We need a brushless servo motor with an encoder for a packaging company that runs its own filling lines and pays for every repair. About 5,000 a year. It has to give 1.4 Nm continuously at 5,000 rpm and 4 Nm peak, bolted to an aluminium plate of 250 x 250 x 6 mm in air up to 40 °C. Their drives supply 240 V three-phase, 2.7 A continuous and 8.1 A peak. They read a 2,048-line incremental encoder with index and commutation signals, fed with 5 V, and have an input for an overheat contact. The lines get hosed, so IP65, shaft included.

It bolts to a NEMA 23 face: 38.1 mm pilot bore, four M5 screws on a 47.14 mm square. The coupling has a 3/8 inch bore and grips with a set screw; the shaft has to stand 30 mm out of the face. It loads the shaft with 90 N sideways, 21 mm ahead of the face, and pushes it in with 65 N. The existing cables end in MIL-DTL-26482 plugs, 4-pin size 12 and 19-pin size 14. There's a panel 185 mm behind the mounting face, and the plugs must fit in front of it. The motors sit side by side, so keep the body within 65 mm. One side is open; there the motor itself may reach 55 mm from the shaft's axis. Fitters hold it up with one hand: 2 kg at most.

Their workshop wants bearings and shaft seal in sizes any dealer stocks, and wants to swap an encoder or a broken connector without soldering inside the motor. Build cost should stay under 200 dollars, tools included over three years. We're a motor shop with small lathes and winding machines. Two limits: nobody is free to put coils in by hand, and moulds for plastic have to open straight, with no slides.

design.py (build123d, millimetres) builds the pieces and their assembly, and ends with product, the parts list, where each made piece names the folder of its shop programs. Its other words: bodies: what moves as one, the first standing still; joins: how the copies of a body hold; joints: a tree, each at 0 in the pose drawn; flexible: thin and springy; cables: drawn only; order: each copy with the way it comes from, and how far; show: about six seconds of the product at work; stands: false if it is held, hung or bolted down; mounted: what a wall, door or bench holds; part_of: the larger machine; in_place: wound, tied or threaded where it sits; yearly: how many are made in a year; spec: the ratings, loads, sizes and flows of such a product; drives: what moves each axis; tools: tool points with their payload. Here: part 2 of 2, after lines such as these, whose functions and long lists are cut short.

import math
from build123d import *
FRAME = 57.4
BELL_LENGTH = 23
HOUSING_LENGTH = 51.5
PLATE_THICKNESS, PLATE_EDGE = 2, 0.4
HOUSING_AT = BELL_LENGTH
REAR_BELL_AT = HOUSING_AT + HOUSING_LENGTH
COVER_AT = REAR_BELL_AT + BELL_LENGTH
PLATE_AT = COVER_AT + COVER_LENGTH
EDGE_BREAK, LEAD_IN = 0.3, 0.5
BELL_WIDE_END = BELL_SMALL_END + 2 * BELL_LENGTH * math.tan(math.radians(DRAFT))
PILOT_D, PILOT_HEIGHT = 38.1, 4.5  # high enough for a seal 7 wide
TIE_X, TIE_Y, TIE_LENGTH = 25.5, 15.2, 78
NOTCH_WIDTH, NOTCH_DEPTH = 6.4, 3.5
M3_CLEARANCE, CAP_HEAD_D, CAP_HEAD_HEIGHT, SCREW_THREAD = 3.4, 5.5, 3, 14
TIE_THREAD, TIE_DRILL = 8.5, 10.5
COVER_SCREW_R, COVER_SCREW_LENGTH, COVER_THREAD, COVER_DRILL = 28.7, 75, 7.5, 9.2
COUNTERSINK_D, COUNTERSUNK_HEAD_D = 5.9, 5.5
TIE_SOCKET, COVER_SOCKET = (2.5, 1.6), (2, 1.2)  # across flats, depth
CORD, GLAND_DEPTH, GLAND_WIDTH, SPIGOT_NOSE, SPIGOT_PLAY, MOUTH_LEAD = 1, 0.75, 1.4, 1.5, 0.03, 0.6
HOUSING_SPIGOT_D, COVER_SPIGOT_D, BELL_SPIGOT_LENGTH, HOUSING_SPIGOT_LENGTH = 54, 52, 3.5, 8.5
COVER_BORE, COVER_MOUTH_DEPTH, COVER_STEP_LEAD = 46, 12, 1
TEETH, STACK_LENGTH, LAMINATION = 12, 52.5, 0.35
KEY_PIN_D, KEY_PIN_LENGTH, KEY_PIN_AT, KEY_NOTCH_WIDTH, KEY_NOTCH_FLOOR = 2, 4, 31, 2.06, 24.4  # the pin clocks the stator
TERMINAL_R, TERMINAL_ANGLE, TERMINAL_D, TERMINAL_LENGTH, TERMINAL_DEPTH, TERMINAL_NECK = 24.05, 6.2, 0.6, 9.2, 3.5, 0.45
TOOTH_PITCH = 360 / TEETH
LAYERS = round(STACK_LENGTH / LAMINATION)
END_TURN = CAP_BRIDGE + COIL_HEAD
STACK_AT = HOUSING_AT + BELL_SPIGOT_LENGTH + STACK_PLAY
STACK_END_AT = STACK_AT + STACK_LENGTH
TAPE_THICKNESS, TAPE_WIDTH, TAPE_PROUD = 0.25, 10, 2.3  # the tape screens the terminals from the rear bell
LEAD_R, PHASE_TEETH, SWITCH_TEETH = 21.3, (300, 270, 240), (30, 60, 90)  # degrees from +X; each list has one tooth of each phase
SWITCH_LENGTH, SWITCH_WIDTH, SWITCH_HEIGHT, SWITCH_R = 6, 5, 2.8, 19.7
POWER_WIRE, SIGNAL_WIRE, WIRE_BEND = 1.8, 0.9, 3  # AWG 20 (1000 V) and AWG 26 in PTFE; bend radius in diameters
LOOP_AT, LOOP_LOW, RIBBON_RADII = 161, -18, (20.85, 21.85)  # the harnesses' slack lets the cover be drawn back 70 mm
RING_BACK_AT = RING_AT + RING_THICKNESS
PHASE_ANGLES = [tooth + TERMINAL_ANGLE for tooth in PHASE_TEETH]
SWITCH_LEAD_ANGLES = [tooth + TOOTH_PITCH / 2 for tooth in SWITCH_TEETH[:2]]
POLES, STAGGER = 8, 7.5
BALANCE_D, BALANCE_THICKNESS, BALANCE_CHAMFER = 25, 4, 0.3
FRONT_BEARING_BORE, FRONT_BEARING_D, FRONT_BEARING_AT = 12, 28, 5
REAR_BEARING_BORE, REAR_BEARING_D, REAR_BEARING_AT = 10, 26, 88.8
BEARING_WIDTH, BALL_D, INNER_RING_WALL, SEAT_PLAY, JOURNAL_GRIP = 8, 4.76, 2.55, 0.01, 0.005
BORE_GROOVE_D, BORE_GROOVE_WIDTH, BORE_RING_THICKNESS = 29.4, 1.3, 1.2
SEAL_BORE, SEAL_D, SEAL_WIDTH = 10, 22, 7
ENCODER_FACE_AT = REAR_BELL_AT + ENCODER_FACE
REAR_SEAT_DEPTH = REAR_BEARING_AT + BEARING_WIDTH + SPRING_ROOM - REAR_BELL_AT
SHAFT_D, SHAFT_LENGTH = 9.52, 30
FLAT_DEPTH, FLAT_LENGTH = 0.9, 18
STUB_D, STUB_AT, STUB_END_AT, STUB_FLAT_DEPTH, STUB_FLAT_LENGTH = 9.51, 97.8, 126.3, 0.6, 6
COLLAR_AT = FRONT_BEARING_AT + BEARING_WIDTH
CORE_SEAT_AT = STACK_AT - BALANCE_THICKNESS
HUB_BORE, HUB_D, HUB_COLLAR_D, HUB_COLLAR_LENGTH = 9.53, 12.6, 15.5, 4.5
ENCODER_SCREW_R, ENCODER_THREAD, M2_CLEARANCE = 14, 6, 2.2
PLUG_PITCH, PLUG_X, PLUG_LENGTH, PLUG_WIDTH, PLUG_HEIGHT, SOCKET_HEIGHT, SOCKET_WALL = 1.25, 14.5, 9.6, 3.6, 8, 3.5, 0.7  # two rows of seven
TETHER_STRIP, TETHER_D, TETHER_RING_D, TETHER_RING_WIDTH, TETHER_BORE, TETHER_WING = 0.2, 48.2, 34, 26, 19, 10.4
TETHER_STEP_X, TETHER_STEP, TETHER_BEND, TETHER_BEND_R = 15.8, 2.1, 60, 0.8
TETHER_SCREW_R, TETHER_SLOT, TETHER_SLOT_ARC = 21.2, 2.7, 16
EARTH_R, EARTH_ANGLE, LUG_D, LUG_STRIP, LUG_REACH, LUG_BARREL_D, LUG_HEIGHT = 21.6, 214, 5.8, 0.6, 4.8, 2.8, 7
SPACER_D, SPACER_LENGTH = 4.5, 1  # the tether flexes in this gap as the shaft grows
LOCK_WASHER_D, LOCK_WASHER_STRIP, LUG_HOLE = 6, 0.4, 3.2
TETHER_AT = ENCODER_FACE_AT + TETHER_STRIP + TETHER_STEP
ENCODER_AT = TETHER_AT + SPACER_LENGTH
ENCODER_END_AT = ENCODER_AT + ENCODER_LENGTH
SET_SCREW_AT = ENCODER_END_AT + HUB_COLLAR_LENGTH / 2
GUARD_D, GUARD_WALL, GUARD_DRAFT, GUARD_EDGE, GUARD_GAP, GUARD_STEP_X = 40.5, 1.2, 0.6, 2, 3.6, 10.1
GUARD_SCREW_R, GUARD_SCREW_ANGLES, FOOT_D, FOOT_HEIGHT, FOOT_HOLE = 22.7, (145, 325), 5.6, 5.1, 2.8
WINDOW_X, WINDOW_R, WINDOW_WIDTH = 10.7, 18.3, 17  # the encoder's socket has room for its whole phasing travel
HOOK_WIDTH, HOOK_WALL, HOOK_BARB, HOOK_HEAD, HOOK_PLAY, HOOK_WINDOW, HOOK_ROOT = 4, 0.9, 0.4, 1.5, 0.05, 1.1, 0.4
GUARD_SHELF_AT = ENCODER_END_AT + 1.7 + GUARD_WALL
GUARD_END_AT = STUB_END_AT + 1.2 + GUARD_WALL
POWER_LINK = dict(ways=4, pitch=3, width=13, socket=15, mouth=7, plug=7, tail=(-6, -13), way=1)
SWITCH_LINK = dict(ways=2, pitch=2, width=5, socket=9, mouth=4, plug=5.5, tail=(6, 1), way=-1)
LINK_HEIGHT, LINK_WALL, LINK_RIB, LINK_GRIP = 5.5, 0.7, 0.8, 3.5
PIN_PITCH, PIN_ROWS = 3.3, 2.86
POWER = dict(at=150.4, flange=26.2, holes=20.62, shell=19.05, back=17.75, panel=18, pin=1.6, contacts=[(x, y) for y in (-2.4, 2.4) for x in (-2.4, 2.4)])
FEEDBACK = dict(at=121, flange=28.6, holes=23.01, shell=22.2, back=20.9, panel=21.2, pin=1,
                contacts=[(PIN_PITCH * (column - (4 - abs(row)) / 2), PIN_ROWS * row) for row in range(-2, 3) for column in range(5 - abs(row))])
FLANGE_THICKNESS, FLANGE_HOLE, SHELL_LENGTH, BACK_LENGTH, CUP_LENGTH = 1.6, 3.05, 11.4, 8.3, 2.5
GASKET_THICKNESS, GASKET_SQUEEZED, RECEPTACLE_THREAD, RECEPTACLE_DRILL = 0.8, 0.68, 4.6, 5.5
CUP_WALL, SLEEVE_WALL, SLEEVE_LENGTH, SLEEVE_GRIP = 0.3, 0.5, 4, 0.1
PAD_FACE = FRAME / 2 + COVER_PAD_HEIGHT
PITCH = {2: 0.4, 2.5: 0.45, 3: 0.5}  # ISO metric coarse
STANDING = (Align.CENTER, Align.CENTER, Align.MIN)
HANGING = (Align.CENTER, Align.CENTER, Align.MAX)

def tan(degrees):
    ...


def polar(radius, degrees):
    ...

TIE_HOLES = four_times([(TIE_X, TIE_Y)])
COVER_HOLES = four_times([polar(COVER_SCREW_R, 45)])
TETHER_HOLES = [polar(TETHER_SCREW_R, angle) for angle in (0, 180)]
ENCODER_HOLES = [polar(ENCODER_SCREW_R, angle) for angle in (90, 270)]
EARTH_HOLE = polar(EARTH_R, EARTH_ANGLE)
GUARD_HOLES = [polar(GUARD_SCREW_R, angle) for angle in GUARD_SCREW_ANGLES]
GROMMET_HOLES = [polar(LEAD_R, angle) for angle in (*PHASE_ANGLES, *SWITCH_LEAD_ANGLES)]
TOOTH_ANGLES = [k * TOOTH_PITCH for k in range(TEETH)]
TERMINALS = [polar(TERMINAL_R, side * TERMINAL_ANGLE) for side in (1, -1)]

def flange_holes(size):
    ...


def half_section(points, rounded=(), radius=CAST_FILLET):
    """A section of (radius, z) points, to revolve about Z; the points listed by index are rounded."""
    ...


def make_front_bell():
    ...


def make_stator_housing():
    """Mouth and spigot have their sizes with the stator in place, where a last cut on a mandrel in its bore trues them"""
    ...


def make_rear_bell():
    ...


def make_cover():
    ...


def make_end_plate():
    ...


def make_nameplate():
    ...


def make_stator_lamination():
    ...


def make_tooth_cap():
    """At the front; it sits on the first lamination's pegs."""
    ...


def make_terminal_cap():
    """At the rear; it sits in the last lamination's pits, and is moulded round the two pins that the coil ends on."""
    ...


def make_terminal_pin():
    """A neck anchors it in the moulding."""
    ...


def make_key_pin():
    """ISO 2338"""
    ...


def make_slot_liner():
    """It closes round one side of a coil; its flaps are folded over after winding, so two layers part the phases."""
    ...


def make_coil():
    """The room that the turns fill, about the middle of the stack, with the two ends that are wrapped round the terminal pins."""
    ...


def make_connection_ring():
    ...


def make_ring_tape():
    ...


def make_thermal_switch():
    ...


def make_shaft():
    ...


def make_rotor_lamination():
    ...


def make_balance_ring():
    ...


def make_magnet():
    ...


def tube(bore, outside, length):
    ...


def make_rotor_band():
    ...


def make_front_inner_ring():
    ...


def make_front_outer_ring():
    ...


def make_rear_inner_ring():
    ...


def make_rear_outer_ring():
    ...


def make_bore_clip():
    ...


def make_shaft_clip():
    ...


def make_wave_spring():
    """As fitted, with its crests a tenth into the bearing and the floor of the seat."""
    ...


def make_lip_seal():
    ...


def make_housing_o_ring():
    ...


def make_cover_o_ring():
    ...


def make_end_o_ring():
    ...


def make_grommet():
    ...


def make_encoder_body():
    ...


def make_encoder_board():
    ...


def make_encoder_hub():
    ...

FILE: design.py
def plug_outline(play=0):
    """One corner is cut off, so that the plug goes in one way only."""
    with BuildSketch() as outline:
        Rectangle(PLUG_WIDTH + play, PLUG_LENGTH + play)
        chamfer(outline.vertices().sort_by_distance((PLUG_WIDTH, PLUG_LENGTH))[0], 0.8)
    return outline.sketch


def make_encoder_plug():
    with BuildPart() as plug:
        extrude(plug_outline(), amount=-PLUG_HEIGHT)
        chamfer(plug.faces().sort_by(Axis.Z)[-1].edges(), EDGE_BREAK)
        with Locations((0, 0, -PLUG_HEIGHT)):  # a ridge to pull it by
            Box(PLUG_WIDTH, PLUG_LENGTH + 2 * SOCKET_WALL, 1.5, align=STANDING)
    return plug.part


def guard_shape(inset):
    """The guard's outside, or with its wall as the inset the room in it; z = 0 is the rear bell's face. A step leaves the encoder's plug in the open."""
    end, shelf = ENCODER_FACE_AT - GUARD_END_AT + inset, ENCODER_FACE_AT - GUARD_SHELF_AT + inset
    rim, step, lean = GUARD_D / 2 - inset, GUARD_STEP_X - inset, tan(GUARD_DRAFT)
    with BuildPart() as shape:
        revolve(half_section([(0, -GUARD_GAP), (rim, -GUARD_GAP), (rim + (GUARD_GAP + end) * lean, end), (0, end)], rounded=(2,), radius=GUARD_EDGE - inset), Axis.Z)
        extrude(half_section([(step + (shelf - end) * lean, shelf), (GUARD_D, shelf), (GUARD_D, end), (step, end)], rounded=(0,), radius=0.4 + inset),
                amount=GUARD_D, both=True, mode=Mode.SUBTRACT)
    return shape.part


def link_place(link):
    """A socket's place on the guard's end: its tail at the origin, its mouth toward +Y."""
    return Pos(*link["tail"]) * Rot(0, 0, 90 - 90 * link["way"])


def hook_places():
    """Each hook's root, at the side of its socket, with +X away from the socket."""
    return [Pos(0, 0, ENCODER_FACE_AT - GUARD_END_AT) * link_place(link) * Pos(0, link["socket"] / 2) * Rot(0, 0, side) * Pos(link["width"] / 2 + HOOK_PLAY, 0)
            for link in (POWER_LINK, SWITCH_LINK) for side in (0, 180)]


def hook():
    catch, lean = -LINK_HEIGHT - HOOK_PLAY, LINK_HEIGHT * tan(GUARD_DRAFT)
    with BuildPart() as part:
        extrude(half_section([
            (lean, HOOK_ROOT), (2 * HOOK_WALL, HOOK_ROOT), (2 * HOOK_WALL, 0), (HOOK_WALL + 3 * lean, 0), (HOOK_WALL, catch - HOOK_HEAD), (HOOK_BARB / 2, catch - HOOK_HEAD),
            (-HOOK_BARB, catch - EDGE_BREAK), (-HOOK_BARB, catch), (0, catch)], rounded=(3,), radius=HOOK_ROOT), amount=HOOK_WIDTH / 2, both=True)
        with BuildSketch():
            Rectangle(2 * HOOK_WIDTH, HOOK_WIDTH)
        extrude(amount=catch - HOOK_HEAD, taper=GUARD_DRAFT, mode=Mode.INTERSECT)
    return part.part


def hook_window():
    """The opening under a barb, which the mould's core reaches through."""
    height = GUARD_WALL + LINK_HEIGHT + HOOK_PLAY
    lean = height * tan(GUARD_DRAFT)
    with BuildPart() as window:
        with BuildSketch(Plane.XY.offset(GUARD_WALL - height)), Locations((-HOOK_WINDOW / 2, 0)):
            Rectangle(HOOK_WINDOW, HOOK_WIDTH + 2 * lean)
        extrude(amount=height + 0.5, taper=-GUARD_DRAFT)
    return window.part


def make_encoder_guard():
    with BuildPart() as guard:
        add(guard_shape(0))
        # Two feet hold its rim clear of the tether's wings, the grommets and the earth screw
        with BuildSketch(Plane.XY.offset(-GUARD_GAP)):
            with Locations(*[Rot(0, 0, angle) for angle in GUARD_SCREW_ANGLES]):
                SlotCenterPoint((GUARD_SCREW_R - FOOT_D / 2, 0), (GUARD_SCREW_R, 0), FOOT_D)
            Circle(GUARD_D / 2 - GUARD_WALL / 2, mode=Mode.SUBTRACT)
        extrude(amount=GUARD_GAP - FOOT_HEIGHT)
        with Locations(*GUARD_HOLES):
            Cone(FOOT_D / 2, FOOT_D / 2 - GUARD_GAP * tan(2 * GUARD_DRAFT), GUARD_GAP, align=HANGING)
            Cylinder(FOOT_HOLE / 2, FOOT_HEIGHT, align=HANGING, mode=Mode.SUBTRACT)
        add(guard_shape(GUARD_WALL), mode=Mode.SUBTRACT)
        with BuildSketch(Plane.XY.offset(ENCODER_FACE_AT - GUARD_SHELF_AT)) as window:
            Circle(WINDOW_R)
            with Locations((WINDOW_X, 0)):
                Rectangle(WINDOW_R, WINDOW_WIDTH, align=(Align.MIN, Align.CENTER), mode=Mode.INTERSECT)
            fillet(window.vertices().filter_by(lambda v: abs(v.Y) > 1), 1)
        extrude(amount=GUARD_WALL, mode=Mode.SUBTRACT)
        with Locations(*hook_places()):
            add(hook())
            add(hook_window(), mode=Mode.SUBTRACT)
    return guard.part


def link_nose(link, play=0):
    """The section of a plug's nose, at its socket's mouth. One corner is cut off, so that it goes in one way only."""
    with BuildSketch(Plane((0, link["socket"], -LINK_HEIGHT / 2), x_dir=(1, 0, 0), z_dir=(0, -1, 0))) as nose:
        Rectangle(link["width"] - 2 * LINK_WALL + play, LINK_HEIGHT - 2 * LINK_WALL + play)
        chamfer(nose.vertices().sort_by_distance((link["width"], LINK_HEIGHT))[0], 1)
    return nose.sketch


def link_socket(link):
    with BuildPart() as socket:
        Box(link["width"], link["socket"], LINK_HEIGHT, align=(Align.CENTER, Align.MIN, Align.MAX))
        # A rib before and behind the hooks takes the plug's push and pull
        with Locations((0, link["socket"] / 2)), GridLocations(0, HOOK_WIDTH + LINK_RIB + 4 * HOOK_PLAY, 1, 2):
            Box(link["width"] + 2 * LINK_RIB, LINK_RIB, LINK_HEIGHT, align=HANGING)
        extrude(link_nose(link, 0.1), amount=link["mouth"], mode=Mode.SUBTRACT)
    return socket.part


def link_plug(link):
    with BuildPart() as plug:
        extrude(link_nose(link), amount=link["mouth"] - 0.2)
        chamfer(plug.faces().sort_by(Axis.Y)[0].edges(), EDGE_BREAK)
        with Locations((0, link["socket"], -EDGE_BREAK)):  # the body, and a fin to pull it by
            Box(link["width"], link["plug"], LINK_HEIGHT - EDGE_BREAK, align=(Align.CENTER, Align.MIN, Align.MAX))
            Box(LINK_GRIP, link["plug"] - 1.5, LINK_HEIGHT + LINK_GRIP, align=(Align.CENTER, Align.MIN, Align.MAX))
    return plug.part


def make_power_socket():
    return link_socket(POWER_LINK)


def make_power_plug():
    return link_plug(POWER_LINK)


def make_switch_socket():
    return link_socket(SWITCH_LINK)


def make_switch_plug():
    return link_plug(SWITCH_LINK)


def tether_plan():
    with BuildSketch() as plan:
        Circle(TETHER_RING_D / 2)
        Rectangle(TETHER_RING_WIDTH, TETHER_D, mode=Mode.INTERSECT)
        Rectangle(TETHER_D + 1, TETHER_WING)
        Circle(TETHER_D / 2, mode=Mode.INTERSECT)
        fillet([v for v in plan.vertices() if abs(v.Y) > 1], 1)
        Circle(TETHER_BORE / 2, mode=Mode.SUBTRACT)
        with Locations(*ENCODER_HOLES):
            Circle(M2_CLEARANCE / 2, mode=Mode.SUBTRACT)
        # The slots let the encoder be turned into phase with the winding
        for angle in (0, 180):
            SlotArc(Edge.make_circle(TETHER_SCREW_R, start_angle=-TETHER_SLOT_ARC / 2, end_angle=TETHER_SLOT_ARC / 2), TETHER_SLOT, rotation=angle, mode=Mode.SUBTRACT)
    return plan.sketch


def make_encoder_tether():
    """A ring that stands off the encoder's face on two spacers, and two wings that step down to the rear bell."""
    run = TETHER_STEP / tan(TETHER_BEND) / 2
    near, far, shift = TETHER_STEP_X - run, TETHER_STEP_X + run, TETHER_STRIP * tan(TETHER_BEND / 2)
    lower = [(near + shift / 2, 0), (far + shift / 2, TETHER_STEP), (TETHER_D, TETHER_STEP)]
    upper = [(TETHER_D, TETHER_STEP + TETHER_STRIP), (far - shift / 2, TETHER_STEP + TETHER_STRIP), (near - shift / 2, TETHER_STRIP)]
    with BuildPart() as tether:
        with BuildSketch(Plane.XZ) as side:
            Polygon((0, 0), *lower, *upper, (0, TETHER_STRIP), align=None)
            for corner, outside in ((lower[0], 1), (lower[1], 0), (upper[1], 1), (upper[2], 0)):
                fillet(side.vertices().sort_by_distance(corner)[0], TETHER_BEND_R + outside * TETHER_STRIP)
            mirror(about=Plane.YZ)
        extrude(amount=TETHER_D, both=True)
        extrude(tether_plan(), amount=TETHER_STEP + TETHER_STRIP, mode=Mode.INTERSECT)
    return tether.part


def make_tether_spacer():
    return tube(M2_CLEARANCE, SPACER_D, SPACER_LENGTH)


def make_lock_washer():
    """DIN 6798 A, pressed flat"""
    with BuildPart() as washer:
        with BuildSketch():
            Circle(LOCK_WASHER_D / 2)
            Circle(LUG_HOLE / 2, mode=Mode.SUBTRACT)
            with PolarLocations(LOCK_WASHER_D / 2, 9):
                Rectangle(1.4, 0.3, mode=Mode.SUBTRACT)
        extrude(amount=LOCK_WASHER_STRIP)
    return washer.part


def make_earth_lug():
    with BuildPart() as lug:
        with BuildSketch():
            Circle(LUG_D / 2)
            Rectangle(LUG_BARREL_D, LUG_REACH, align=(Align.CENTER, Align.MAX))
            Circle(LUG_HOLE / 2, mode=Mode.SUBTRACT)
        extrude(amount=LUG_STRIP)
        with Locations((0, -LUG_REACH)):
            Cylinder(LUG_BARREL_D / 2, LUG_HEIGHT, align=STANDING)
        with Locations((0, -LUG_REACH, LUG_HEIGHT)):
            Hole(POWER_WIRE / 2, LUG_HEIGHT / 2)
    return lug.part


def flange_outline(size):
    with BuildSketch() as outline:
        RectangleRounded(size["flange"], size["flange"], 2.5)
        with Locations(*flange_holes(size)):
            Circle(FLANGE_HOLE / 2, mode=Mode.SUBTRACT)
    return outline.sketch


def receptacle(size):
    """The flange's underside lies on z = 0, the bayonet shell stands above it, and the solder cups hang below."""
    shell, mouth = size["shell"] / 2, FLANGE_THICKNESS + SHELL_LENGTH
    with BuildPart() as part:
        extrude(flange_outline(size), amount=FLANGE_THICKNESS)
        Cylinder(shell, mouth, align=STANDING)
        chamfer(part.edges().sort_by(Axis.Z)[-1], LEAD_IN)
        Cylinder(size["back"] / 2, BACK_LENGTH, align=HANGING)
        with Locations((0, 0, mouth - 3)), PolarLocations(shell, 3, start_angle=90):
            Cylinder(1, 2.2, rotation=(0, 90, 0))
        # The mouth, with its keyways
        with BuildSketch(Plane.XY.offset(mouth)):
            Circle(shell - 2)
            with Locations(*[Rot(0, 0, angle) for angle in (90, 195, 230, 305, 350)]), Locations((shell - 2, 0)):
                Rectangle(1.8, 1.6)
        extrude(amount=-8.5, mode=Mode.SUBTRACT)
        with Locations((0, 0, -BACK_LENGTH - CUP_LENGTH)), Locations(*size["contacts"]):
            Cylinder(size["pin"] / 2, BACK_LENGTH + CUP_LENGTH + mouth - 2, align=STANDING)
            Cylinder(size["pin"] / 2 + CUP_WALL, CUP_LENGTH, align=STANDING)
    return part.part


def gasket(size):
    with BuildPart() as part:
        extrude(flange_outline(size), amount=GASKET_THICKNESS)
        Hole(size["panel"] / 2)
    return part.part


def make_power_receptacle():
    return receptacle(POWER)


def make_feedback_receptacle():
    return receptacle(FEEDBACK)


def make_cup_sleeve():
    bore = POWER["pin"] + 2 * CUP_WALL - SLEEVE_GRIP
    return tube(bore, bore + 2 * SLEEVE_WALL, SLEEVE_LENGTH)


def make_power_gasket():
    return gasket(POWER)


def make_feedback_gasket():
    return gasket(FEEDBACK)


# ---------------------------------------------------------------- screws


def hex_socket(top, across_flats):
    with BuildSketch(Plane.XY.offset(top)) as socket:
        RegularPolygon(across_flats / 2, 6, major_radius=False)
    return socket.sketch


def tie_screw_head():
    rim = CAP_HEAD_D / 2
    return [(0, CAP_HEAD_HEIGHT), (rim - 0.4, CAP_HEAD_HEIGHT), (rim, CAP_HEAD_HEIGHT - 0.4), (rim, 0), (1.5, 0)]


def cover_screw_head():
    rim, land = COUNTERSUNK_HEAD_D / 2, (COUNTERSINK_D - COUNTERSUNK_HEAD_D) / 2
    return [(0, land), (rim, land), (rim, 0), (1.5, 1.5 - rim)]


def long_screw(head, length, key, socket_depth):
    """An M3 screw, far longer than the standard lists."""
    with BuildPart() as screw:
        revolve(half_section([*head, (1.5, 0.3 - length), (1.2, -length), (0, -length)]), Axis.Z)
        extrude(hex_socket(head[0][1], key), amount=-socket_depth, mode=Mode.SUBTRACT)
    return screw.part


def make_tie_screw():
    return long_screw(tie_screw_head(), TIE_LENGTH, *TIE_SOCKET)


def make_cover_screw():
    return long_screw(cover_screw_head(), COVER_SCREW_LENGTH, *COVER_SOCKET)


def button_screw(d, length, head, height, key):
    """ISO 7380"""
    rim, crown = head / 2, head / 5
    with BuildPart() as screw:
        with BuildSketch(Plane.XZ):
            with BuildLine():
                Polyline((crown, height), (0, height), (0, -length), (d / 2 - 0.3, -length), (d / 2, 0.3 - length), (d / 2, 0), (rim, 0), (rim, 0.25))
                RadiusArc((crown, height), (rim, 0.25), 1.1 * d)
            make_face()
        revolve(axis=Axis.Z)
        extrude(hex_socket(height, key), amount=-0.35 * d, mode=Mode.SUBTRACT)
    return screw.part


def make_earth_screw():
    """Its low head lies clear of the encoder."""
    return button_screw(3, 6, 5.7, 1.65, 2)


def make_flange_screw():
    """Its low head lies clear of the cable plug's coupling ring."""
    return button_screw(2.5, 6, 4.7, 1.4, 1.5)


def cap_screw(length):
    """ISO 4762"""
    d, head, key = 2.5, 4.5, 2
    with BuildPart() as screw:
        Cylinder(head / 2, d, align=STANDING)
        Cylinder(d / 2, length, align=HANGING)
        chamfer([screw.edges().sort_by(Axis.Z)[end] for end in (0, -1)], d / 10)
        extrude(hex_socket(d, key), amount=-0.55 * d, mode=Mode.SUBTRACT)
    return screw.part


def make_cap_screw():
    return cap_screw(6)


def make_guard_screw():
    return cap_screw(10)


def make_encoder_screw():
    """ISO 7045"""
    with BuildPart() as screw:
        revolve(half_section([(0, -4), (0.8, -4), (1, -3.8), (1, 0), (2, 0), (2, 0.7), (1.2, 1.6), (0, 1.6)]), Axis.Z)
        with Locations((0, 0, 1.6)), PolarLocations(0, 2, angular_range=180):
            Box(2, 0.5, 1, align=HANGING, mode=Mode.SUBTRACT)
    return screw.part


def make_set_screw():
    """ISO 4026"""
    with BuildPart() as screw:
        Cylinder(3 / 2, 3, align=HANGING)
        chamfer(screw.edges().sort_by(Axis.Z)[0], 0.35)
        extrude(hex_socket(0, 1.5), amount=-1.2, mode=Mode.SUBTRACT)
    return screw.part


# ---------------------------------------------------------------- assembly

MOTOR = Pos(0, 0, BELL_WIDE_END / 2) * Rot(0, 90, 0)
TURNED_OVER = Rot(180, 0, 0)
ROWS = [(STACK_AT + STACK_LENGTH / 4, STAGGER / 2), (STACK_AT + 3 * STACK_LENGTH / 4, -STAGGER / 2)]
MAGNET_PLACES = [(station, 90 + twist + (pole + 0.5) * 360 / POLES) for station, twist in ROWS for pole in range(POLES)]
SET_SCREWS = [(90, STUB_D / 2 - STUB_FLAT_DEPTH), (180, STUB_D / 2)]


def at(station, angle=0, xy=(0, 0)):
    """The place on the axis so far behind the mounting face, turned by the angle, then moved aside."""
    return MOTOR * Pos(0, 0, -station) * Rot(0, 0, angle) * Pos(*xy)


def on_side(station, height):
    """The place on the side that carries the receptacles, at a height above the axis, with Z pointing out of it."""
    return at(station, 0, (0, height)) * Rot(-90, 0, 0)


def gland(spigot_end):
    """The station of the O-ring on a spigot that ends at the station given."""
    return spigot_end - SPIGOT_NOSE - GLAND_WIDTH / 2


if __name__ == "__main__":
    lamination, cap, liner, coil = make_stator_lamination(), make_tooth_cap(), make_slot_liner(), make_coil()
    core, magnet, balance_ring = make_rotor_lamination(), make_magnet(), make_balance_ring()
    housing_o_ring, grommet = make_housing_o_ring(), make_grommet()
    tie_screw, cover_screw = make_tie_screw(), make_cover_screw()
    small_screw, encoder_screw, set_screw = make_cap_screw(), make_encoder_screw(), make_set_screw()
    flange_screw, guard_screw, spacer, sleeve = make_flange_screw(), make_guard_screw(), make_tether_spacer(), make_cup_sleeve()
    terminal_cap, terminal_pin, switch = make_terminal_cap(), make_terminal_pin(), make_thermal_switch()
    stack_middle = STACK_AT + STACK_LENGTH / 2
    gasket_height, flange_height = PAD_FACE + (GASKET_SQUEEZED - GASKET_THICKNESS) / 2, PAD_FACE + GASKET_SQUEEZED
    assembly = Compound(children=[
        at(0) * make_front_bell(),  # Front bell-1
        at(HOUSING_AT) * make_stator_housing(),  # Stator housing-1
        at(REAR_BELL_AT) * make_rear_bell(),  # Rear bell-1
        at(COVER_AT) * make_cover(),  # Cover-1
        at(PLATE_AT) * TURNED_OVER * make_end_plate(),  # End plate-1
        on_side(HOUSING_AT + HOUSING_LENGTH / 2, FRAME / 2) * make_nameplate(),  # Nameplate-1
        on_side(KEY_PIN_AT, FRAME / 2 - KEY_PIN_LENGTH) * make_key_pin(),  # Key pin-1
        *[at(NOTCH_DEPTH, 0, xy) * tie_screw for xy in TIE_HOLES],  # Tie screw
        *[at(PLATE_AT + PLATE_THICKNESS - (COUNTERSINK_D - COUNTERSUNK_HEAD_D) / 2, 0, xy) * TURNED_OVER * cover_screw for xy in COVER_HOLES],  # Cover screw
        *[at(STACK_AT, angle) * cap for angle in TOOTH_ANGLES],  # Tooth cap
        *[at(STACK_END_AT, angle) * TURNED_OVER * terminal_cap for angle in TOOTH_ANGLES],  # Terminal cap
        *[at(STACK_END_AT + END_TURN - TERMINAL_DEPTH, angle, xy) * TURNED_OVER * terminal_pin for angle in TOOTH_ANGLES for xy in TERMINALS],  # Terminal pin
        *[at(stack_middle, angle) * side * liner for angle in TOOTH_ANGLES for side in (Location(), TURNED_OVER)],  # Slot liner
        *[at(stack_middle, angle) * coil for angle in TOOTH_ANGLES],  # Coil
        *[at(STACK_END_AT + END_TURN, angle, (SWITCH_R, 0)) * switch for angle in SWITCH_TEETH],  # Thermal switch
        at(RING_BACK_AT) * make_connection_ring(),  # Connection ring-1
        at(RING_BACK_AT + TAPE_PROUD) * make_ring_tape(),  # Ring tape-1
        at(0) * make_shaft(),  # Shaft-1
        *[place * balance_ring for place in (at(CORE_SEAT_AT) * TURNED_OVER, at(STACK_END_AT + BALANCE_THICKNESS))],  # Balance ring
        *[at(station, angle) * magnet for station, angle in MAGNET_PLACES],  # Magnet
        at(STACK_END_AT) * make_rotor_band(),  # Rotor band-1
        at(COLLAR_AT) * make_front_inner_ring(),  # Front inner ring-1
        at(COLLAR_AT) * make_front_outer_ring(),  # Front outer ring-1
        at(REAR_BEARING_AT + BEARING_WIDTH) * make_rear_inner_ring(),  # Rear inner ring-1
        at(REAR_BEARING_AT + BEARING_WIDTH) * make_rear_outer_ring(),  # Rear outer ring-1
        at(COLLAR_AT + BORE_RING_THICKNESS) * make_bore_clip(),  # Bore clip-1
        at(FRONT_BEARING_AT) * make_shaft_clip(),  # Shaft clip-1
        at(REAR_BELL_AT + REAR_SEAT_DEPTH) * make_wave_spring(),  # Wave spring-1
        at(SEAL_WIDTH - PILOT_HEIGHT) * make_lip_seal(),  # Lip seal-1
        *[at(gland(end)) * housing_o_ring for end in (HOUSING_AT + BELL_SPIGOT_LENGTH, REAR_BELL_AT + HOUSING_SPIGOT_LENGTH)],  # Housing O-ring
        at(gland(ENCODER_FACE_AT)) * make_cover_o_ring(),  # Cover O-ring-1
        at(PLATE_AT - GLAND_DEPTH / 2) * make_end_o_ring(),  # End O-ring-1
        *[at(ENCODER_FACE_AT, 0, xy) * grommet for xy in GROMMET_HOLES],  # Grommet
        at(ENCODER_FACE_AT, EARTH_ANGLE, (EARTH_R, 0)) * TURNED_OVER * make_earth_lug(),  # Earth lug-1
        at(ENCODER_FACE_AT + LUG_STRIP, 0, EARTH_HOLE) * TURNED_OVER * make_lock_washer(),  # Lock washer-1
        at(ENCODER_FACE_AT + LUG_STRIP + LOCK_WASHER_STRIP, 0, EARTH_HOLE) * TURNED_OVER * make_earth_screw(),  # Earth screw-1
        at(ENCODER_AT) * make_encoder_body(),  # Encoder body-1

        at(ENCODER_END_AT) * make_encoder_board(),  # Encoder board-1
        at(ENCODER_AT) * make_encoder_hub(),  # Encoder hub-1
        at(ENCODER_END_AT + 1, 0, (PLUG_X, 0)) * make_encoder_plug(),  # Encoder plug-1
        *[at(ENCODER_AT, 0, xy) * spacer for xy in ENCODER_HOLES],  # Tether spacer
        at(TETHER_AT) * make_encoder_tether(),  # Encoder tether-1
        *[at(TETHER_AT - TETHER_STRIP, 0, xy) * encoder_screw for xy in ENCODER_HOLES],  # Encoder screw
        *[at(ENCODER_FACE_AT + TETHER_STRIP, 0, xy) * TURNED_OVER * small_screw for xy in TETHER_HOLES],  # Cap screw
        *[at(SET_SCREW_AT, angle, (tip + 3, 0)) * Rot(0, 90, 0) * set_screw for angle, tip in SET_SCREWS],  # Set screw
        at(ENCODER_FACE_AT) * make_encoder_guard(),  # Encoder guard-1
        *[at(ENCODER_FACE_AT + FOOT_HEIGHT, 0, xy) * TURNED_OVER * guard_screw for xy in GUARD_HOLES],  # Guard screw
        at(GUARD_END_AT) * link_place(POWER_LINK) * make_power_socket(),  # Power socket-1
        at(GUARD_END_AT) * link_place(POWER_LINK) * make_power_plug(),  # Power plug-1
        at(GUARD_END_AT) * link_place(SWITCH_LINK) * make_switch_socket(),  # Switch socket-1
        at(GUARD_END_AT) * link_place(SWITCH_LINK) * make_switch_plug(),  # Switch plug-1
        on_side(POWER["at"], gasket_height) * make_power_gasket(),  # Power gasket-1
        on_side(FEEDBACK["at"], gasket_height) * make_feedback_gasket(),  # Feedback gasket-1
        on_side(POWER["at"], flange_height) * make_power_receptacle(),  # Power receptacle-1
        on_side(FEEDBACK["at"], flange_height) * make_feedback_receptacle(),  # Feedback receptacle-1
        *[on_side(POWER["at"], flange_height - BACK_LENGTH - SLEEVE_LENGTH) * Pos(*xy) * sleeve for xy in POWER["contacts"]],  # Cup sleeve
        *[on_side(size["at"], flange_height + FLANGE_THICKNESS) * Pos(*xy) * flange_screw for size in (POWER, FEEDBACK) for xy in flange_holes(size)],  # Flange screw
        *[at(STACK_AT + (layer + 1) * LAMINATION) * core for layer in range(LAYERS // 2)],  # Rotor lamination
        *[at(STACK_AT + layer * LAMINATION) * Rot(0, 180, 0) * core for layer in range(LAYERS // 2, LAYERS)],  # Rotor lamination
        *[at(STACK_AT + (layer + 1) * LAMINATION, angle) * lamination for angle in TOOTH_ANGLES for layer in range(LAYERS)],  # Stator lamination
    ])


# ---------------------------------------------------------------- product

FORWARD, BACKWARD, SIDEWAYS = [1, 0, 0], [-1, 0, 0], [0, 1, 0]


def point(station, x=0, y=0):
    return [round(v, 3) for v in at(station, 0, (x, y)).position]


def outward(angle):
    return [round(v, 4) for v in at(0, angle).x_axis.direction]


def copies(name, count, first=1):
    return [f"{name}-{n}" for n in range(first, first + count)]


def put(names, way=None, travel=0):
    step = {"put": [names] if isinstance(names, str) else names}
    return {**step, "from": way, "travel": travel} if way else step


def stack(tooth):
    return copies("Stator lamination", LAYERS, tooth * LAYERS + 1)


def wire(d, colour, *corners):
    """A lead through corners (station, x, y), each of them bent round."""
    points = [Vector(point(*corner)) for corner in corners]
    ways = [(b - a).normalized() for a, b in zip(points, points[1:])]
    stops = [(points[0], ways[0])]
    for corner, before, after in zip(points[1:], ways, ways[1:]):
        setback = WIRE_BEND * d * tan(before.get_angle(after) / 2)
        stops += [(corner - before * setback, before), (corner + after * setback, after)]
    stops.append((points[-1], ways[-1]))
    return {"d": d, "finish": f"{colour} plastic", "through": [["frame", *[[round(v, 3) for v in vector] for vector in stop]] for stop in stops]}


CUP_END = PAD_FACE + GASKET_SQUEEZED - BACK_LENGTH - CUP_LENGTH
LINK_AT = GUARD_END_AT + LINK_HEIGHT / 2
SWITCH_LEAD_AT = STACK_END_AT + END_TURN + 0.6


def link_ends(link, way):
    """For one way of a connector, counted from -X: its x, and the y at which its leads leave the socket and the plug."""
    x, y = link["tail"]
    return x + (way - (link["ways"] - 1) / 2) * link["pitch"], y, y + link["way"] * (link["socket"] + link["plug"])


def spiral(stations, radius, angles, steps):
    """Corners that wind round the axis from the first station and angle to the second."""
    return [(stations[0] + (stations[1] - stations[0]) * k / steps, *polar(radius, angles[0] + (angles[1] - angles[0]) * k / steps)) for k in range(steps + 1)]


def stator_lead(colour, station, xy, way):
    """From the connection ring or the earth lug, without slack, along the guard and over its end into the power socket."""
    x, tail, _ = link_ends(POWER_LINK, way)
    start, end = math.degrees(math.atan2(xy[1], xy[0])) % 360, 360 - math.degrees(math.acos(x / LEAD_R))
    along = spiral((COVER_AT + COVER_MOUTH_DEPTH, GUARD_SHELF_AT - 1), LEAD_R, (start, end), 4)
    return wire(POWER_WIRE, colour, (station, *xy), *along, (LINK_AT, *polar(LEAD_R, end)), (LINK_AT, x, tail))


def power_lead(colour, way, contact):
    """From the power plug in a loop, behind the guard, to its solder cup."""
    x, _, tail = link_ends(POWER_LINK, way)
    (cup_x, cup_y), bend = POWER["contacts"][contact], WIRE_BEND * POWER_WIRE
    high, down, cup_at = tail + bend + 0.1, LINK_AT + 2 * bend + 0.1, POWER["at"] + cup_y
    return wire(POWER_WIRE, colour, (LINK_AT, x, tail), (LINK_AT, x, high), (down, x, high), (down, x, LOOP_LOW), (LOOP_AT, x, LOOP_LOW), (LOOP_AT, x, -bend),
                (cup_at, cup_x, CUP_END - 2 * bend), (cup_at, cup_x, CUP_END))


def by_switch(tooth, x, y):
    """A corner at the level of the switches' leads, given as if the tooth lay along +X."""
    return SWITCH_LEAD_AT, *tuple((Rot(0, 0, tooth) * Pos(x, y)).position)[:2]


def switch_link(tooth):
    """From one thermal switch to the next."""
    x, side = SWITCH_R - SWITCH_LENGTH / 3, SWITCH_WIDTH / 2
    return wire(SIGNAL_WIRE, "white", by_switch(tooth, x, side), by_switch(tooth, x, x * tan(TOOTH_PITCH / 2)), by_switch(tooth + TOOTH_PITCH, x, -side))


def switch_lead(tooth, angle, end, way):
    """From an outer switch through the ring and a grommet, and along the guard to the end angle, into the switch socket."""
    x, tail, _ = link_ends(SWITCH_LINK, way)
    along = spiral((ENCODER_AT, COVER_AT + COVER_MOUTH_DEPTH + 4), LEAD_R, (angle, end), 2)
    return wire(SIGNAL_WIRE, "white", by_switch(tooth, polar(LEAD_R, angle - tooth)[0], math.copysign(SWITCH_WIDTH / 2, angle - tooth)),
                (SWITCH_LEAD_AT, *polar(LEAD_R, angle)), *along, (LINK_AT, *polar(LEAD_R, end)), (LINK_AT, x, tail + 6), (LINK_AT, x, tail))


def feedback_lead(colour, start, lane, layer, cup):
    """One of sixteen that lie in eight lanes and two layers: to the cover's rear end, back along its wall and over the guard to the cup at (x, row)."""
    radius, turn, lane_x = RIBBON_RADII[layer], LOOP_AT + layer * 1.1, (4 - lane) * PIN_PITCH / 2
    first, last = (lane - 4) * math.degrees(PIN_PITCH / 2 / radius), math.degrees(math.acos(lane_x / radius))
    cup_x, cup_at = cup[0], FEEDBACK["at"] + cup[1] * PIN_ROWS
    aside = [(FEEDBACK["at"] - 1, *polar(radius, last))] if not math.isclose(cup_x, lane_x) else []
    return wire(SIGNAL_WIRE, colour, *start, (turn, PLUG_X - 1 - layer * PLUG_PITCH, (lane - 4) * PLUG_PITCH), (turn, *polar(radius, first)),
                *spiral((LOOP_AT - 4.5, LINK_AT + 1), radius, (first, last), 5), *aside,
                (cup_at, cup_x, math.sqrt(radius ** 2 - cup_x ** 2)), (cup_at, cup_x, CUP_END))


def encoder_lead(colour, lane, layer):
    start = (ENCODER_END_AT + 1 + PLUG_HEIGHT, PLUG_X + (0.5 - layer) * PLUG_PITCH, (lane - 4) * PLUG_PITCH)
    return feedback_lead(colour, [start], lane, layer, ((4 - lane) * PIN_PITCH / 2, 2 * layer - lane % 2))


def thermostat_lead(layer, cup):
    x, _, tail = link_ends(SWITCH_LINK, 1 - layer)
    y = tail - WIRE_BEND * SIGNAL_WIRE - 0.1
    beside = (LOOP_AT - 8, PLUG_X - 1 - layer * PLUG_PITCH, -4 * PLUG_PITCH)
    return feedback_lead("white", [(LINK_AT, x, tail), (LINK_AT, x, y), (LINK_AT + 5, x, y), beside], 0, layer, cup)


def female(d, start, end):
    return {"male": False, "d": d, "pitch": PITCH[d], "from": list(start), "to": list(end)}


def male(length):
    return {"male": True, "d": 3, "pitch": PITCH[3], "from": [0, 0, SCREW_THREAD - length], "to": [0, 0, -length]}


CORE = copies("Rotor lamination", LAYERS)
MAGNETS = copies("Magnet", 2 * POLES)
PAINT = "#5b5e62 paint"
ENCODER = "hollow-shaft optical encoder 36.8 x 22, bore 9.53, 2048 lines, index at the first set screw, 8-pole commutation, 5 V 0.1 A, to 120 C"
LUG_BARREL = tuple((Rot(0, 0, EARTH_ANGLE) * Pos(EARTH_R, LUG_REACH)).position)[:2]
POWER_COLOURS = ("green", "blue", "black", "brown")  # earth, W, V, U
PAIR_COLOURS = [("red", "black"), *[(colour, "white") for colour in ("blue", "#7a3fa0", "#e58fb0", "orange", "brown", "grey")]]
CORE_HALVES = (CORE[:LAYERS // 2], CORE[LAYERS // 2:])

TOOTH_JOINS = [join for tooth in range(TEETH) for join in [
    *[[a, b, "glue"] for a, b in zip(stack(tooth), stack(tooth)[1:])],  # the dimples hold the stack until the impregnating varnish sets it
    [f"Tooth cap-{tooth + 1}", stack(tooth)[0], "glue"],  # the varnish also sets caps, liners and turns
    [f"Terminal cap-{tooth + 1}", stack(tooth)[-1], "glue"],
    *[[f"Slot liner-{2 * tooth + side}", f"Coil-{tooth + 1}", "glue"] for side in (1, 2)],
    *[[f"Coil-{tooth + 1}", f"{cap}-{tooth + 1}", "glue"] for cap in ("Tooth cap", "Terminal cap")],
    *[[terminal, other, how] for terminal in copies("Terminal pin", 2, 2 * tooth + 1)
      for other, how in ((f"Terminal cap-{tooth + 1}", "overmould"), (f"Coil-{tooth + 1}", "solder"), ("Connection ring-1", "solder"))]]]


def stacked(name, layers, way):
    """The die stacks the laminations, one a stroke, and gives out the whole stack as one part."""
    return {"group": name, "steps": [put(layers[0]), *[put(layer, way, 2) for layer in layers[1:]]]}


TOOTH_STEPS = [step for tooth, angle in enumerate(TOOTH_ANGLES) for step in (
    stacked(f"stack {tooth + 1}", stack(tooth), BACKWARD),
    {"group": f"terminal cap {tooth + 1}", "steps": [put(copies("Terminal pin", 2, 2 * tooth + 1)), put(f"Terminal cap-{tooth + 1}", FORWARD, 12)]},  # in the mould
    {"group": f"tooth {tooth + 1}", "steps": [
        put(f"@stack {tooth + 1}"),
        put(f"Tooth cap-{tooth + 1}", FORWARD, 5),
        put(f"@terminal cap {tooth + 1}", BACKWARD, 5),
        put(f"Slot liner-{2 * tooth + 1}", outward(angle + 90), 8),
        put(f"Slot liner-{2 * tooth + 2}", outward(angle - 90), 8),
        {"put": [f"Coil-{tooth + 1}"], "in_place": "wound"}]})]

product = {
    "name": "Brushless AC servo motor, NEMA 23, 1.4 Nm",
    "yearly": 5000,
    "pieces": {
        "Front bell": {"folder": "front_bell", "material": "aluminium A380", "finish": PAINT},
        "Stator housing": {"folder": "stator_housing", "material": "aluminium 6063-T6", "finish": PAINT},
        "Rear bell": {"folder": "rear_bell", "material": "aluminium A380", "finish": PAINT,
                      "threads": [*[female(3, (*xy, 0), (*xy, -TIE_THREAD)) for xy in TIE_HOLES],
                                  *[female(3, (*xy, -BELL_LENGTH), (*xy, COVER_THREAD - BELL_LENGTH)) for xy in COVER_HOLES]]},
        "Cover": {"folder": "cover", "material": "aluminium 6063-T6", "finish": PAINT},
        "End plate": {"folder": "end_plate", "material": "aluminium 5052-H32", "finish": PAINT},
        "Nameplate": {"folder": "nameplate", "material": "PET", "finish": "#c9cbcd plastic"},
        "Stator lamination": {"folder": "stator_lamination", "material": "electrical steel M270-35A", "finish": "steel"},
        "Tooth cap": {"folder": "tooth_cap", "material": "PPS-GF40", "finish": "#e6dcc0 plastic"},
        "Terminal cap": {"folder": "terminal_cap", "material": "PPS-GF40", "finish": "#e6dcc0 plastic"},
        "Encoder guard": {"folder": "encoder_guard", "material": "PC V0", "finish": "black plastic"},
        "Slot liner": {"folder": "slot_liner", "material": "PET", "finish": "white plastic"},  # a class F (155 C) laminate of aramid paper and polyester film
        "Connection ring": {"folder": "connection_ring", "material": "FR4", "finish": "green plastic"},
        "Shaft": {"folder": "shaft", "material": "stainless steel 420", "finish": "stainless steel"},
        "Rotor lamination": {"folder": "rotor_lamination", "material": "electrical steel M270-35A", "finish": "steel"},
        "Balance ring": {"folder": "balance_ring", "material": "brass C360", "finish": "brass"},
        "Encoder tether": {"folder": "encoder_tether", "material": "stainless spring steel 301", "finish": "stainless steel", "flexible": True},
        "Tie screw": {"folder": "tie_screw", "material": "bolt steel 23MnB4", "finish": PAINT, "threads": [male(TIE_LENGTH)]},
        "Cover screw": {"folder": "cover_screw", "material": "bolt steel 23MnB4", "finish": PAINT, "threads": [male(COVER_SCREW_LENGTH)]},
        "Coil": {"bought": "enamelled copper winding wire 0.53 mm, grade 2, class 200, 7.5 m for 56 turns", "material": "copper", "finish": "copper", "grams": 16.1},
        "Magnet": {"bought": "neodymium arc magnet N45SH, R13.1 x R10.1 x 39 degrees x 26.1", "material": "steel", "finish": "nickel", "grams": 4.6},  # sintered NdFeB, half of them north outward
        "Rotor band": {"bought": "resin-impregnated glass banding tape 0.25 mm", "material": "glass fibre", "finish": "#d9c98f plastic", "grams": 2},
        "Thermal switch": {"bought": "bimetal thermal switch 6 x 5 x 2.8, sleeve and leads with reinforced insulation for 3.75 kV, opens at 145 C, 24 V 0.5 A",
                           "material": "PPS-GF40", "finish": "white plastic", "grams": 0.25},
        "Terminal pin": {"bought": "tinned bobbin pin 0.6 x 9.2, necked for insert moulding", "material": "phosphor bronze", "finish": "tin"},
        "Ring tape": {"bought": "class F glass cloth adhesive tape, 10 wide, two turns", "material": "glass fibre", "finish": "white plastic", "grams": 0.6},
        "Key pin": {"bought": "ISO2338 2x4"},
        # Both bearings have clearance C3, fluororubber seals and polyurea grease to 160 C
        "Front inner ring": {"bought": "BEARING 6001"},
        "Front outer ring": {"bought": "BEARING 6001"},
        "Rear inner ring": {"bought": "BEARING 6000"},
        "Rear outer ring": {"bought": "BEARING 6000"},
        "Bore clip": {"bought": "retaining ring DIN 472 28 x 1.2", "material": "spring steel", "finish": "blackened steel", "flexible": True},
        "Shaft clip": {"bought": "retaining ring DIN 471 12 x 1", "material": "spring steel", "finish": "blackened steel", "flexible": True},
        "Wave spring": {"bought": "bearing preload wave spring for a 26 mm bore, 3 waves, strip 3.4 x 0.41, 2.54 mm free, 127 N/mm", "material": "spring steel", "finish": "blackened steel", "flexible": True},
        "Lip seal": {"bought": "rotary shaft seal 10 x 22 x 7 FKM", "material": "rubber FKM", "finish": "brown rubber", "grams": 4},
        "Housing O-ring": {"bought": "ORING 52x1", "material": "rubber FKM"},
        "Cover O-ring": {"bought": "ORING 50x1", "material": "rubber FKM"},
        "End O-ring": {"bought": "ORING 48x1", "material": "rubber FKM"},
        "Grommet": {"bought": "silicone grommet, bore 1.5, for a 4 mm hole in a 5 mm wall", "material": "silicone", "finish": "black rubber"},
        "Encoder body": {"bought": ENCODER, "material": "aluminium", "finish": "aluminium", "grams": 62,
                         "threads": [female(2, (*xy, 0), (*xy, -ENCODER_THREAD)) for xy in ENCODER_HOLES]},
        "Encoder board": {"bought": ENCODER, "material": "FR4", "finish": "green plastic", "grams": 5},
        "Encoder hub": {"bought": ENCODER, "material": "brass", "finish": "brass", "grams": 13,
                        "threads": [female(3, (*polar(HUB_COLLAR_D / 2, angle), ENCODER_AT - SET_SCREW_AT), (*polar(HUB_BORE / 2, angle), ENCODER_AT - SET_SCREW_AT))
                                    for angle, _ in SET_SCREWS]},
        "Encoder plug": {"bought": "keyed wire-to-board plug, 2 x 7 ways, 1.25 pitch, 1 A, to 125 C", "material": "PBT-GF30 V0", "finish": "white plastic", "grams": 1},
        "Power socket": {"bought": "keyed wire-to-wire socket, 4 ways, 3.0 pitch, 600 V 8.5 A, to 125 C", "material": "PBT-GF30 V0", "finish": "#3a3a3a plastic", "grams": 1.5},
        "Power plug": {"bought": "keyed wire-to-wire plug, 4 ways, 3.0 pitch, 600 V 8.5 A, to 125 C", "material": "PBT-GF30 V0", "finish": "#3a3a3a plastic", "grams": 1.3},
        "Switch socket": {"bought": "keyed wire-to-wire socket, 2 ways, 2.0 pitch, 2 A, to 125 C", "material": "PBT-GF30 V0", "finish": "white plastic", "grams": 0.4},
        "Switch plug": {"bought": "keyed wire-to-wire plug, 2 ways, 2.0 pitch, 2 A, to 125 C", "material": "PBT-GF30 V0", "finish": "white plastic", "grams": 0.4},
        "Power receptacle": {"bought": "MIL-DTL-26482 box-mount receptacle PT02E-12-4P, 600 V 13 A", "material": "aluminium", "finish": "#6b6a45 paint", "grams": 16},
        "Feedback receptacle": {"bought": "MIL-DTL-26482 box-mount receptacle PT02E-14-19P, 7.5 A", "material": "aluminium", "finish": "#6b6a45 paint", "grams": 22},
        "Power gasket": {"bought": "flange gasket for shell size 12, neoprene 0.8", "material": "rubber CR", "finish": "black rubber"},
        "Feedback gasket": {"bought": "flange gasket for shell size 14, neoprene 0.8", "material": "rubber CR", "finish": "black rubber"},
        "Earth lug": {"bought": "crimp ring terminal M3, 90 degrees, AWG 20, for the earth wire", "material": "copper", "finish": "tin"},
        "Earth screw": {"bought": "ISO7380 M3x6"},
        "Lock washer": {"bought": "serrated lock washer DIN 6798 A3.2", "material": "spring steel", "finish": "zinc steel"},
        "Tether spacer": {"bought": "round spacer for M2, 4.5 x 2.2 x 1", "material": "brass", "finish": "nickel"},
        "Cup sleeve": {"bought": "silicone insulating sleeve for a size 16 solder cup, 0.5 wall, 4 long", "material": "silicone", "finish": "black rubber"},
        "Cap screw": {"bought": "ISO4762 M2.5x6", "finish": "zinc steel"},
        "Guard screw": {"bought": "ISO4762 M2.5x10", "finish": "zinc steel"},  # with a nylon patch; it goes in dry, and is only just seated
        "Flange screw": {"bought": "ISO7380 M2.5x6", "finish": "zinc steel"},
        "Encoder screw": {"bought": "ISO7045 M2x4"},
        "Set screw": {"bought": "ISO4026 M3x3"},
    },
    "bodies": {
        "frame": ["Front bell-1"],
        "rotor": ["Shaft-1", *CORE, *MAGNETS, "Rotor band-1", *copies("Balance ring", 2), "Front inner ring-1", "Rear inner ring-1",
                  "Shaft clip-1", "Encoder hub-1", *copies("Set screw", 2)],
    },
    "joins": [
        *TOOTH_JOINS,
        [stack(0)[LAYERS // 2], "Stator housing-1", "press"],
        ["Key pin-1", "Stator housing-1", "press"],  # m6 in H7, with sealing compound
        *[[switch, f"Coil-{TOOTH_ANGLES.index(angle) + 1}", "glue"] for switch, angle in zip(copies("Thermal switch", 3), SWITCH_TEETH)],
        ["Ring tape-1", "Connection ring-1", "glue"],
        *[[a, b, "glue"] for half in CORE_HALVES for a, b in zip(half, half[1:])],  # the dimples hold the stack until the adhesive in its bore and under the magnets sets it
        *[[half[0], "Shaft-1", "glue"] for half in CORE_HALVES],  # the whole bore is bonded, and every tab lies in the keyway
        *[[magnet, "Rotor band-1", "glue"] for magnet in MAGNETS],  # they are first glued to the core, between its ribs
        *[[ring, "Shaft-1", "glue"] for ring in copies("Balance ring", 2)],
        *[[ring, "Shaft-1", "press"] for ring in ("Front inner ring-1", "Rear inner ring-1")],  # k5 journals
        ["Shaft clip-1", "Shaft-1", "snap"],
        ["Bore clip-1", "Front bell-1", "snap"],
        ["Lip seal-1", "Front bell-1", "press"],
        *[[grommet, "Rear bell-1", "snap"] for grommet in copies("Grommet", len(GROMMET_HOLES))],
        *[[sleeve, "Power receptacle-1", "press"] for sleeve in copies("Cup sleeve", 4)],
        *[[socket, "Encoder guard-1", "snap"] for socket in ("Power socket-1", "Switch socket-1")],
        *[[plug, socket, "press"] for plug, socket in (  # a friction lock holds each in its socket
            ("Encoder plug-1", "Encoder board-1"), ("Power plug-1", "Power socket-1"), ("Switch plug-1", "Switch socket-1"))],
        ["Nameplate-1", "Stator housing-1", "glue"],
    ],
    "joints": [{"name": "shaft", "type": "hinge", "on": "frame", "moves": "rotor", "at": point(0), "axis": FORWARD}],
    # 224 turns a phase (2.35 ohm) give 36.5 V per 1000 rpm, 1.46 Nm at 2.7 A with the magnets at 120 C, of which drag takes 0.05, and 4.2 Nm at 8.1 A from cold
    "drives": [{"joint": "shaft", "by": ["Coil-1", "Magnet-1"], "rated": 1.4, "peak": 4, "speed": 30000, "brake": False}],
    "tools": [{"on": "Shaft-1", "at": point(FLAT_LENGTH / 2 - SHAFT_LENGTH), "payload_kg": 9}],  # the 90 N that the shaft bears across
    # The drive is a unit of its own; it has the fuses and the current limit, and its stop circuit takes the torque off. Rails and cables, which end at the two receptacles:
    #   motor: drive's 340 V link, 240 V three-phase, 2.7 A rated, 8.1 A peak; power pins A, B, C (13 A), AWG 20, power plug (8.5 A), connection ring U, V, W, coils in star
    #   earth: power pin D, AWG 20, power plug, lug on the rear bell
    #   encoder: drive's 5 V, 0.1 A; 5 V, 0 V and the pairs A, B, Z, U, V, W on 14 feedback pins, AWG 26, encoder plug
    #   thermal switches, one on each phase, in series: drive's 24 V input, 10 mA; two feedback pins, AWG 26, switch plug, triple-insulated leads
    # The pairs are twisted, each harness is bound in a glass-silicone sleeve, and the earth wire is green and yellow
    "cables": [
        stator_lead(POWER_COLOURS[0], ENCODER_FACE_AT + LUG_HEIGHT, LUG_BARREL, 0),
        *[stator_lead(POWER_COLOURS[way], RING_BACK_AT, polar(LEAD_R, angle), way) for way, angle in zip((3, 2, 1), PHASE_ANGLES)],
        *[power_lead(colour, way, contact) for way, (colour, contact) in enumerate(zip(POWER_COLOURS, (0, 2, 1, 3)))],
        *[switch_link(tooth) for tooth in SWITCH_TEETH[:2]],
        switch_lead(SWITCH_TEETH[0], SWITCH_LEAD_ANGLES[0], 48, 1),
        switch_lead(SWITCH_TEETH[2], SWITCH_LEAD_ANGLES[1], 55, 0),
        thermostat_lead(0, (PIN_PITCH, -2)),
        thermostat_lead(1, (2 * PIN_PITCH, 0)),
        *[encoder_lead(colour, lane, layer) for lane, pair in enumerate(PAIR_COLOURS, 1) for layer, colour in enumerate(pair)],
    ],
    # Tie screws take 0.8 Nm and cover screws 0.5 Nm. All screws but the earth screw and the two with a nylon patch also have thread-locking compound
    "order": [
        *TOOTH_STEPS,
        {"group": "stator", "steps": [
            put("@tooth 1"),
            *[put(f"@tooth {tooth + 1}", BACKWARD, 80) for tooth in range(1, TEETH)]]},  # tongue in groove, round a mandrel in the bore
        *[stacked(f"core {n}", half, BACKWARD) for n, half in enumerate(CORE_HALVES, 1)],
        {"group": "rotor", "steps": [
            put("Shaft-1"),
            put("Balance ring-1", BACKWARD, 110),
            put("@core 1", BACKWARD, 105),
            put("@core 2", BACKWARD, 80),
            *[put(magnet, outward(angle), 10) for magnet, (_, angle) in zip(MAGNETS, MAGNET_PLACES)],
            put("Balance ring-2", BACKWARD, 50),  # up to the core, or to the magnets where the stacks are low
            {"put": ["Rotor band-1"], "in_place": "wound"},
            put(["Rear inner ring-1", "Rear outer ring-1"], BACKWARD, 40)]},
        {"group": "front end", "steps": [
            put("Front bell-1"),
            put(["Front inner ring-1", "Front outer ring-1"], BACKWARD, 25),
            put("Bore clip-1", BACKWARD, 15),
            put("@rotor", BACKWARD, 60),
            put("Shaft clip-1", FORWARD, 40),
            put("Housing O-ring-1", BACKWARD, 105)]},
        {"group": "rear end", "steps": [
            put("Rear bell-1"),
            put(copies("Grommet", len(GROMMET_HOLES)), BACKWARD, 12),
            put("Wave spring-1", FORWARD, 28),
            put("Cover O-ring-1", BACKWARD, 5)]},
        {"group": "encoder", "steps": [
            put(["Encoder body-1", "Encoder board-1", "Encoder hub-1"]),
            put(copies("Tether spacer", 2), FORWARD, 5),
            put("Encoder tether-1", FORWARD, 8),
            put(copies("Encoder screw", 2), FORWARD, 8)]},
        {"group": "power receptacle", "steps": [
            put("Power receptacle-1"),
            put(copies("Cup sleeve", 4), outward(270), 5)]},
        {"group": "cover", "steps": [  # the receptacles come with their harnesses, whose plugs pass through the openings
            put("Cover-1"),
            *[put(name, SIDEWAYS, 15) for name in ("Power gasket-1", "@power receptacle", "Feedback gasket-1", "Feedback receptacle-1")],
            put(copies("Flange screw", 8), SIDEWAYS, 20),
            put("End O-ring-1", BACKWARD, 5)]},
        put("Stator housing-1"),
        put("Key pin-1", SIDEWAYS, 6),
        put("@stator", FORWARD, 75),  # into the hot housing, with a tooth's notch on the key pin
        put(copies("Thermal switch", 3), BACKWARD, 10),
        put("Connection ring-1", BACKWARD, 10),
        {"put": ["Ring tape-1"], "in_place": "wound"},
        put("Housing O-ring-2", BACKWARD, 15),
        put("@front end", FORWARD, 110),
        put("@rear end", BACKWARD, 55),
        put(copies("Tie screw", 4), FORWARD, 90),
        put("Lip seal-1", FORWARD, 36),
        put("Earth lug-1", BACKWARD, 10),
        put("Lock washer-1", BACKWARD, 10),
        put("Earth screw-1", BACKWARD, 12),
        put("@encoder", BACKWARD, 30),
        *[put(f"Set screw-{n + 1}", outward(angle), 8) for n, (angle, _) in enumerate(SET_SCREWS)],
        put(copies("Cap screw", 2), BACKWARD, 30),
        put("Encoder guard-1", BACKWARD, 30),  # once the encoder is phased
        put(copies("Guard screw", 2), BACKWARD, 30),
        put(["Power socket-1", "Switch socket-1"], BACKWARD, 10),
        put("Power plug-1", SIDEWAYS, 10),  # the three plugs go in in the open, with the cover held behind the guard
        put("Switch plug-1", outward(270), 8),
        put("Encoder plug-1", BACKWARD, 10),
        put("@cover", BACKWARD, 45),
        put("End plate-1", BACKWARD, 5),
        put(copies("Cover screw", 4), BACKWARD, 80),
        put("Nameplate-1", SIDEWAYS, 5),
    ],
    "show": [
        {"move": {"shaft": 90}, "seconds": 0.7},
        {"move": {"shaft": 180}, "seconds": 0.7},
        {"move": {"shaft": 1440}, "seconds": 2.6, "steady": True},
        {"move": {"shaft": 0}, "seconds": 2},
    ],
    "stands": False,
    "mounted": ["Front bell-1"],
    "part_of": "machine axis",
    "spec": {
        "size": [PLATE_AT + PLATE_THICKNESS + SHAFT_LENGTH, None, FRAME],
        "grams": 1800,
        "volts": 240,
        "watts": 730,
        "ip": 65,
        "mates": [["Front bell-1", "NEMA 23"]],
        "loads": [
            {"on": "Shaft-1", "newtons": 90, "way": [0, 0, -1], "at": point(FLAT_LENGTH / 2 - SHAFT_LENGTH)},
            {"on": "Shaft-1", "newtons": 65, "way": BACKWARD, "at": point(-SHAFT_LENGTH)},
            {"joint": "shaft", "newton_metres": 4},
        ],
    },
}
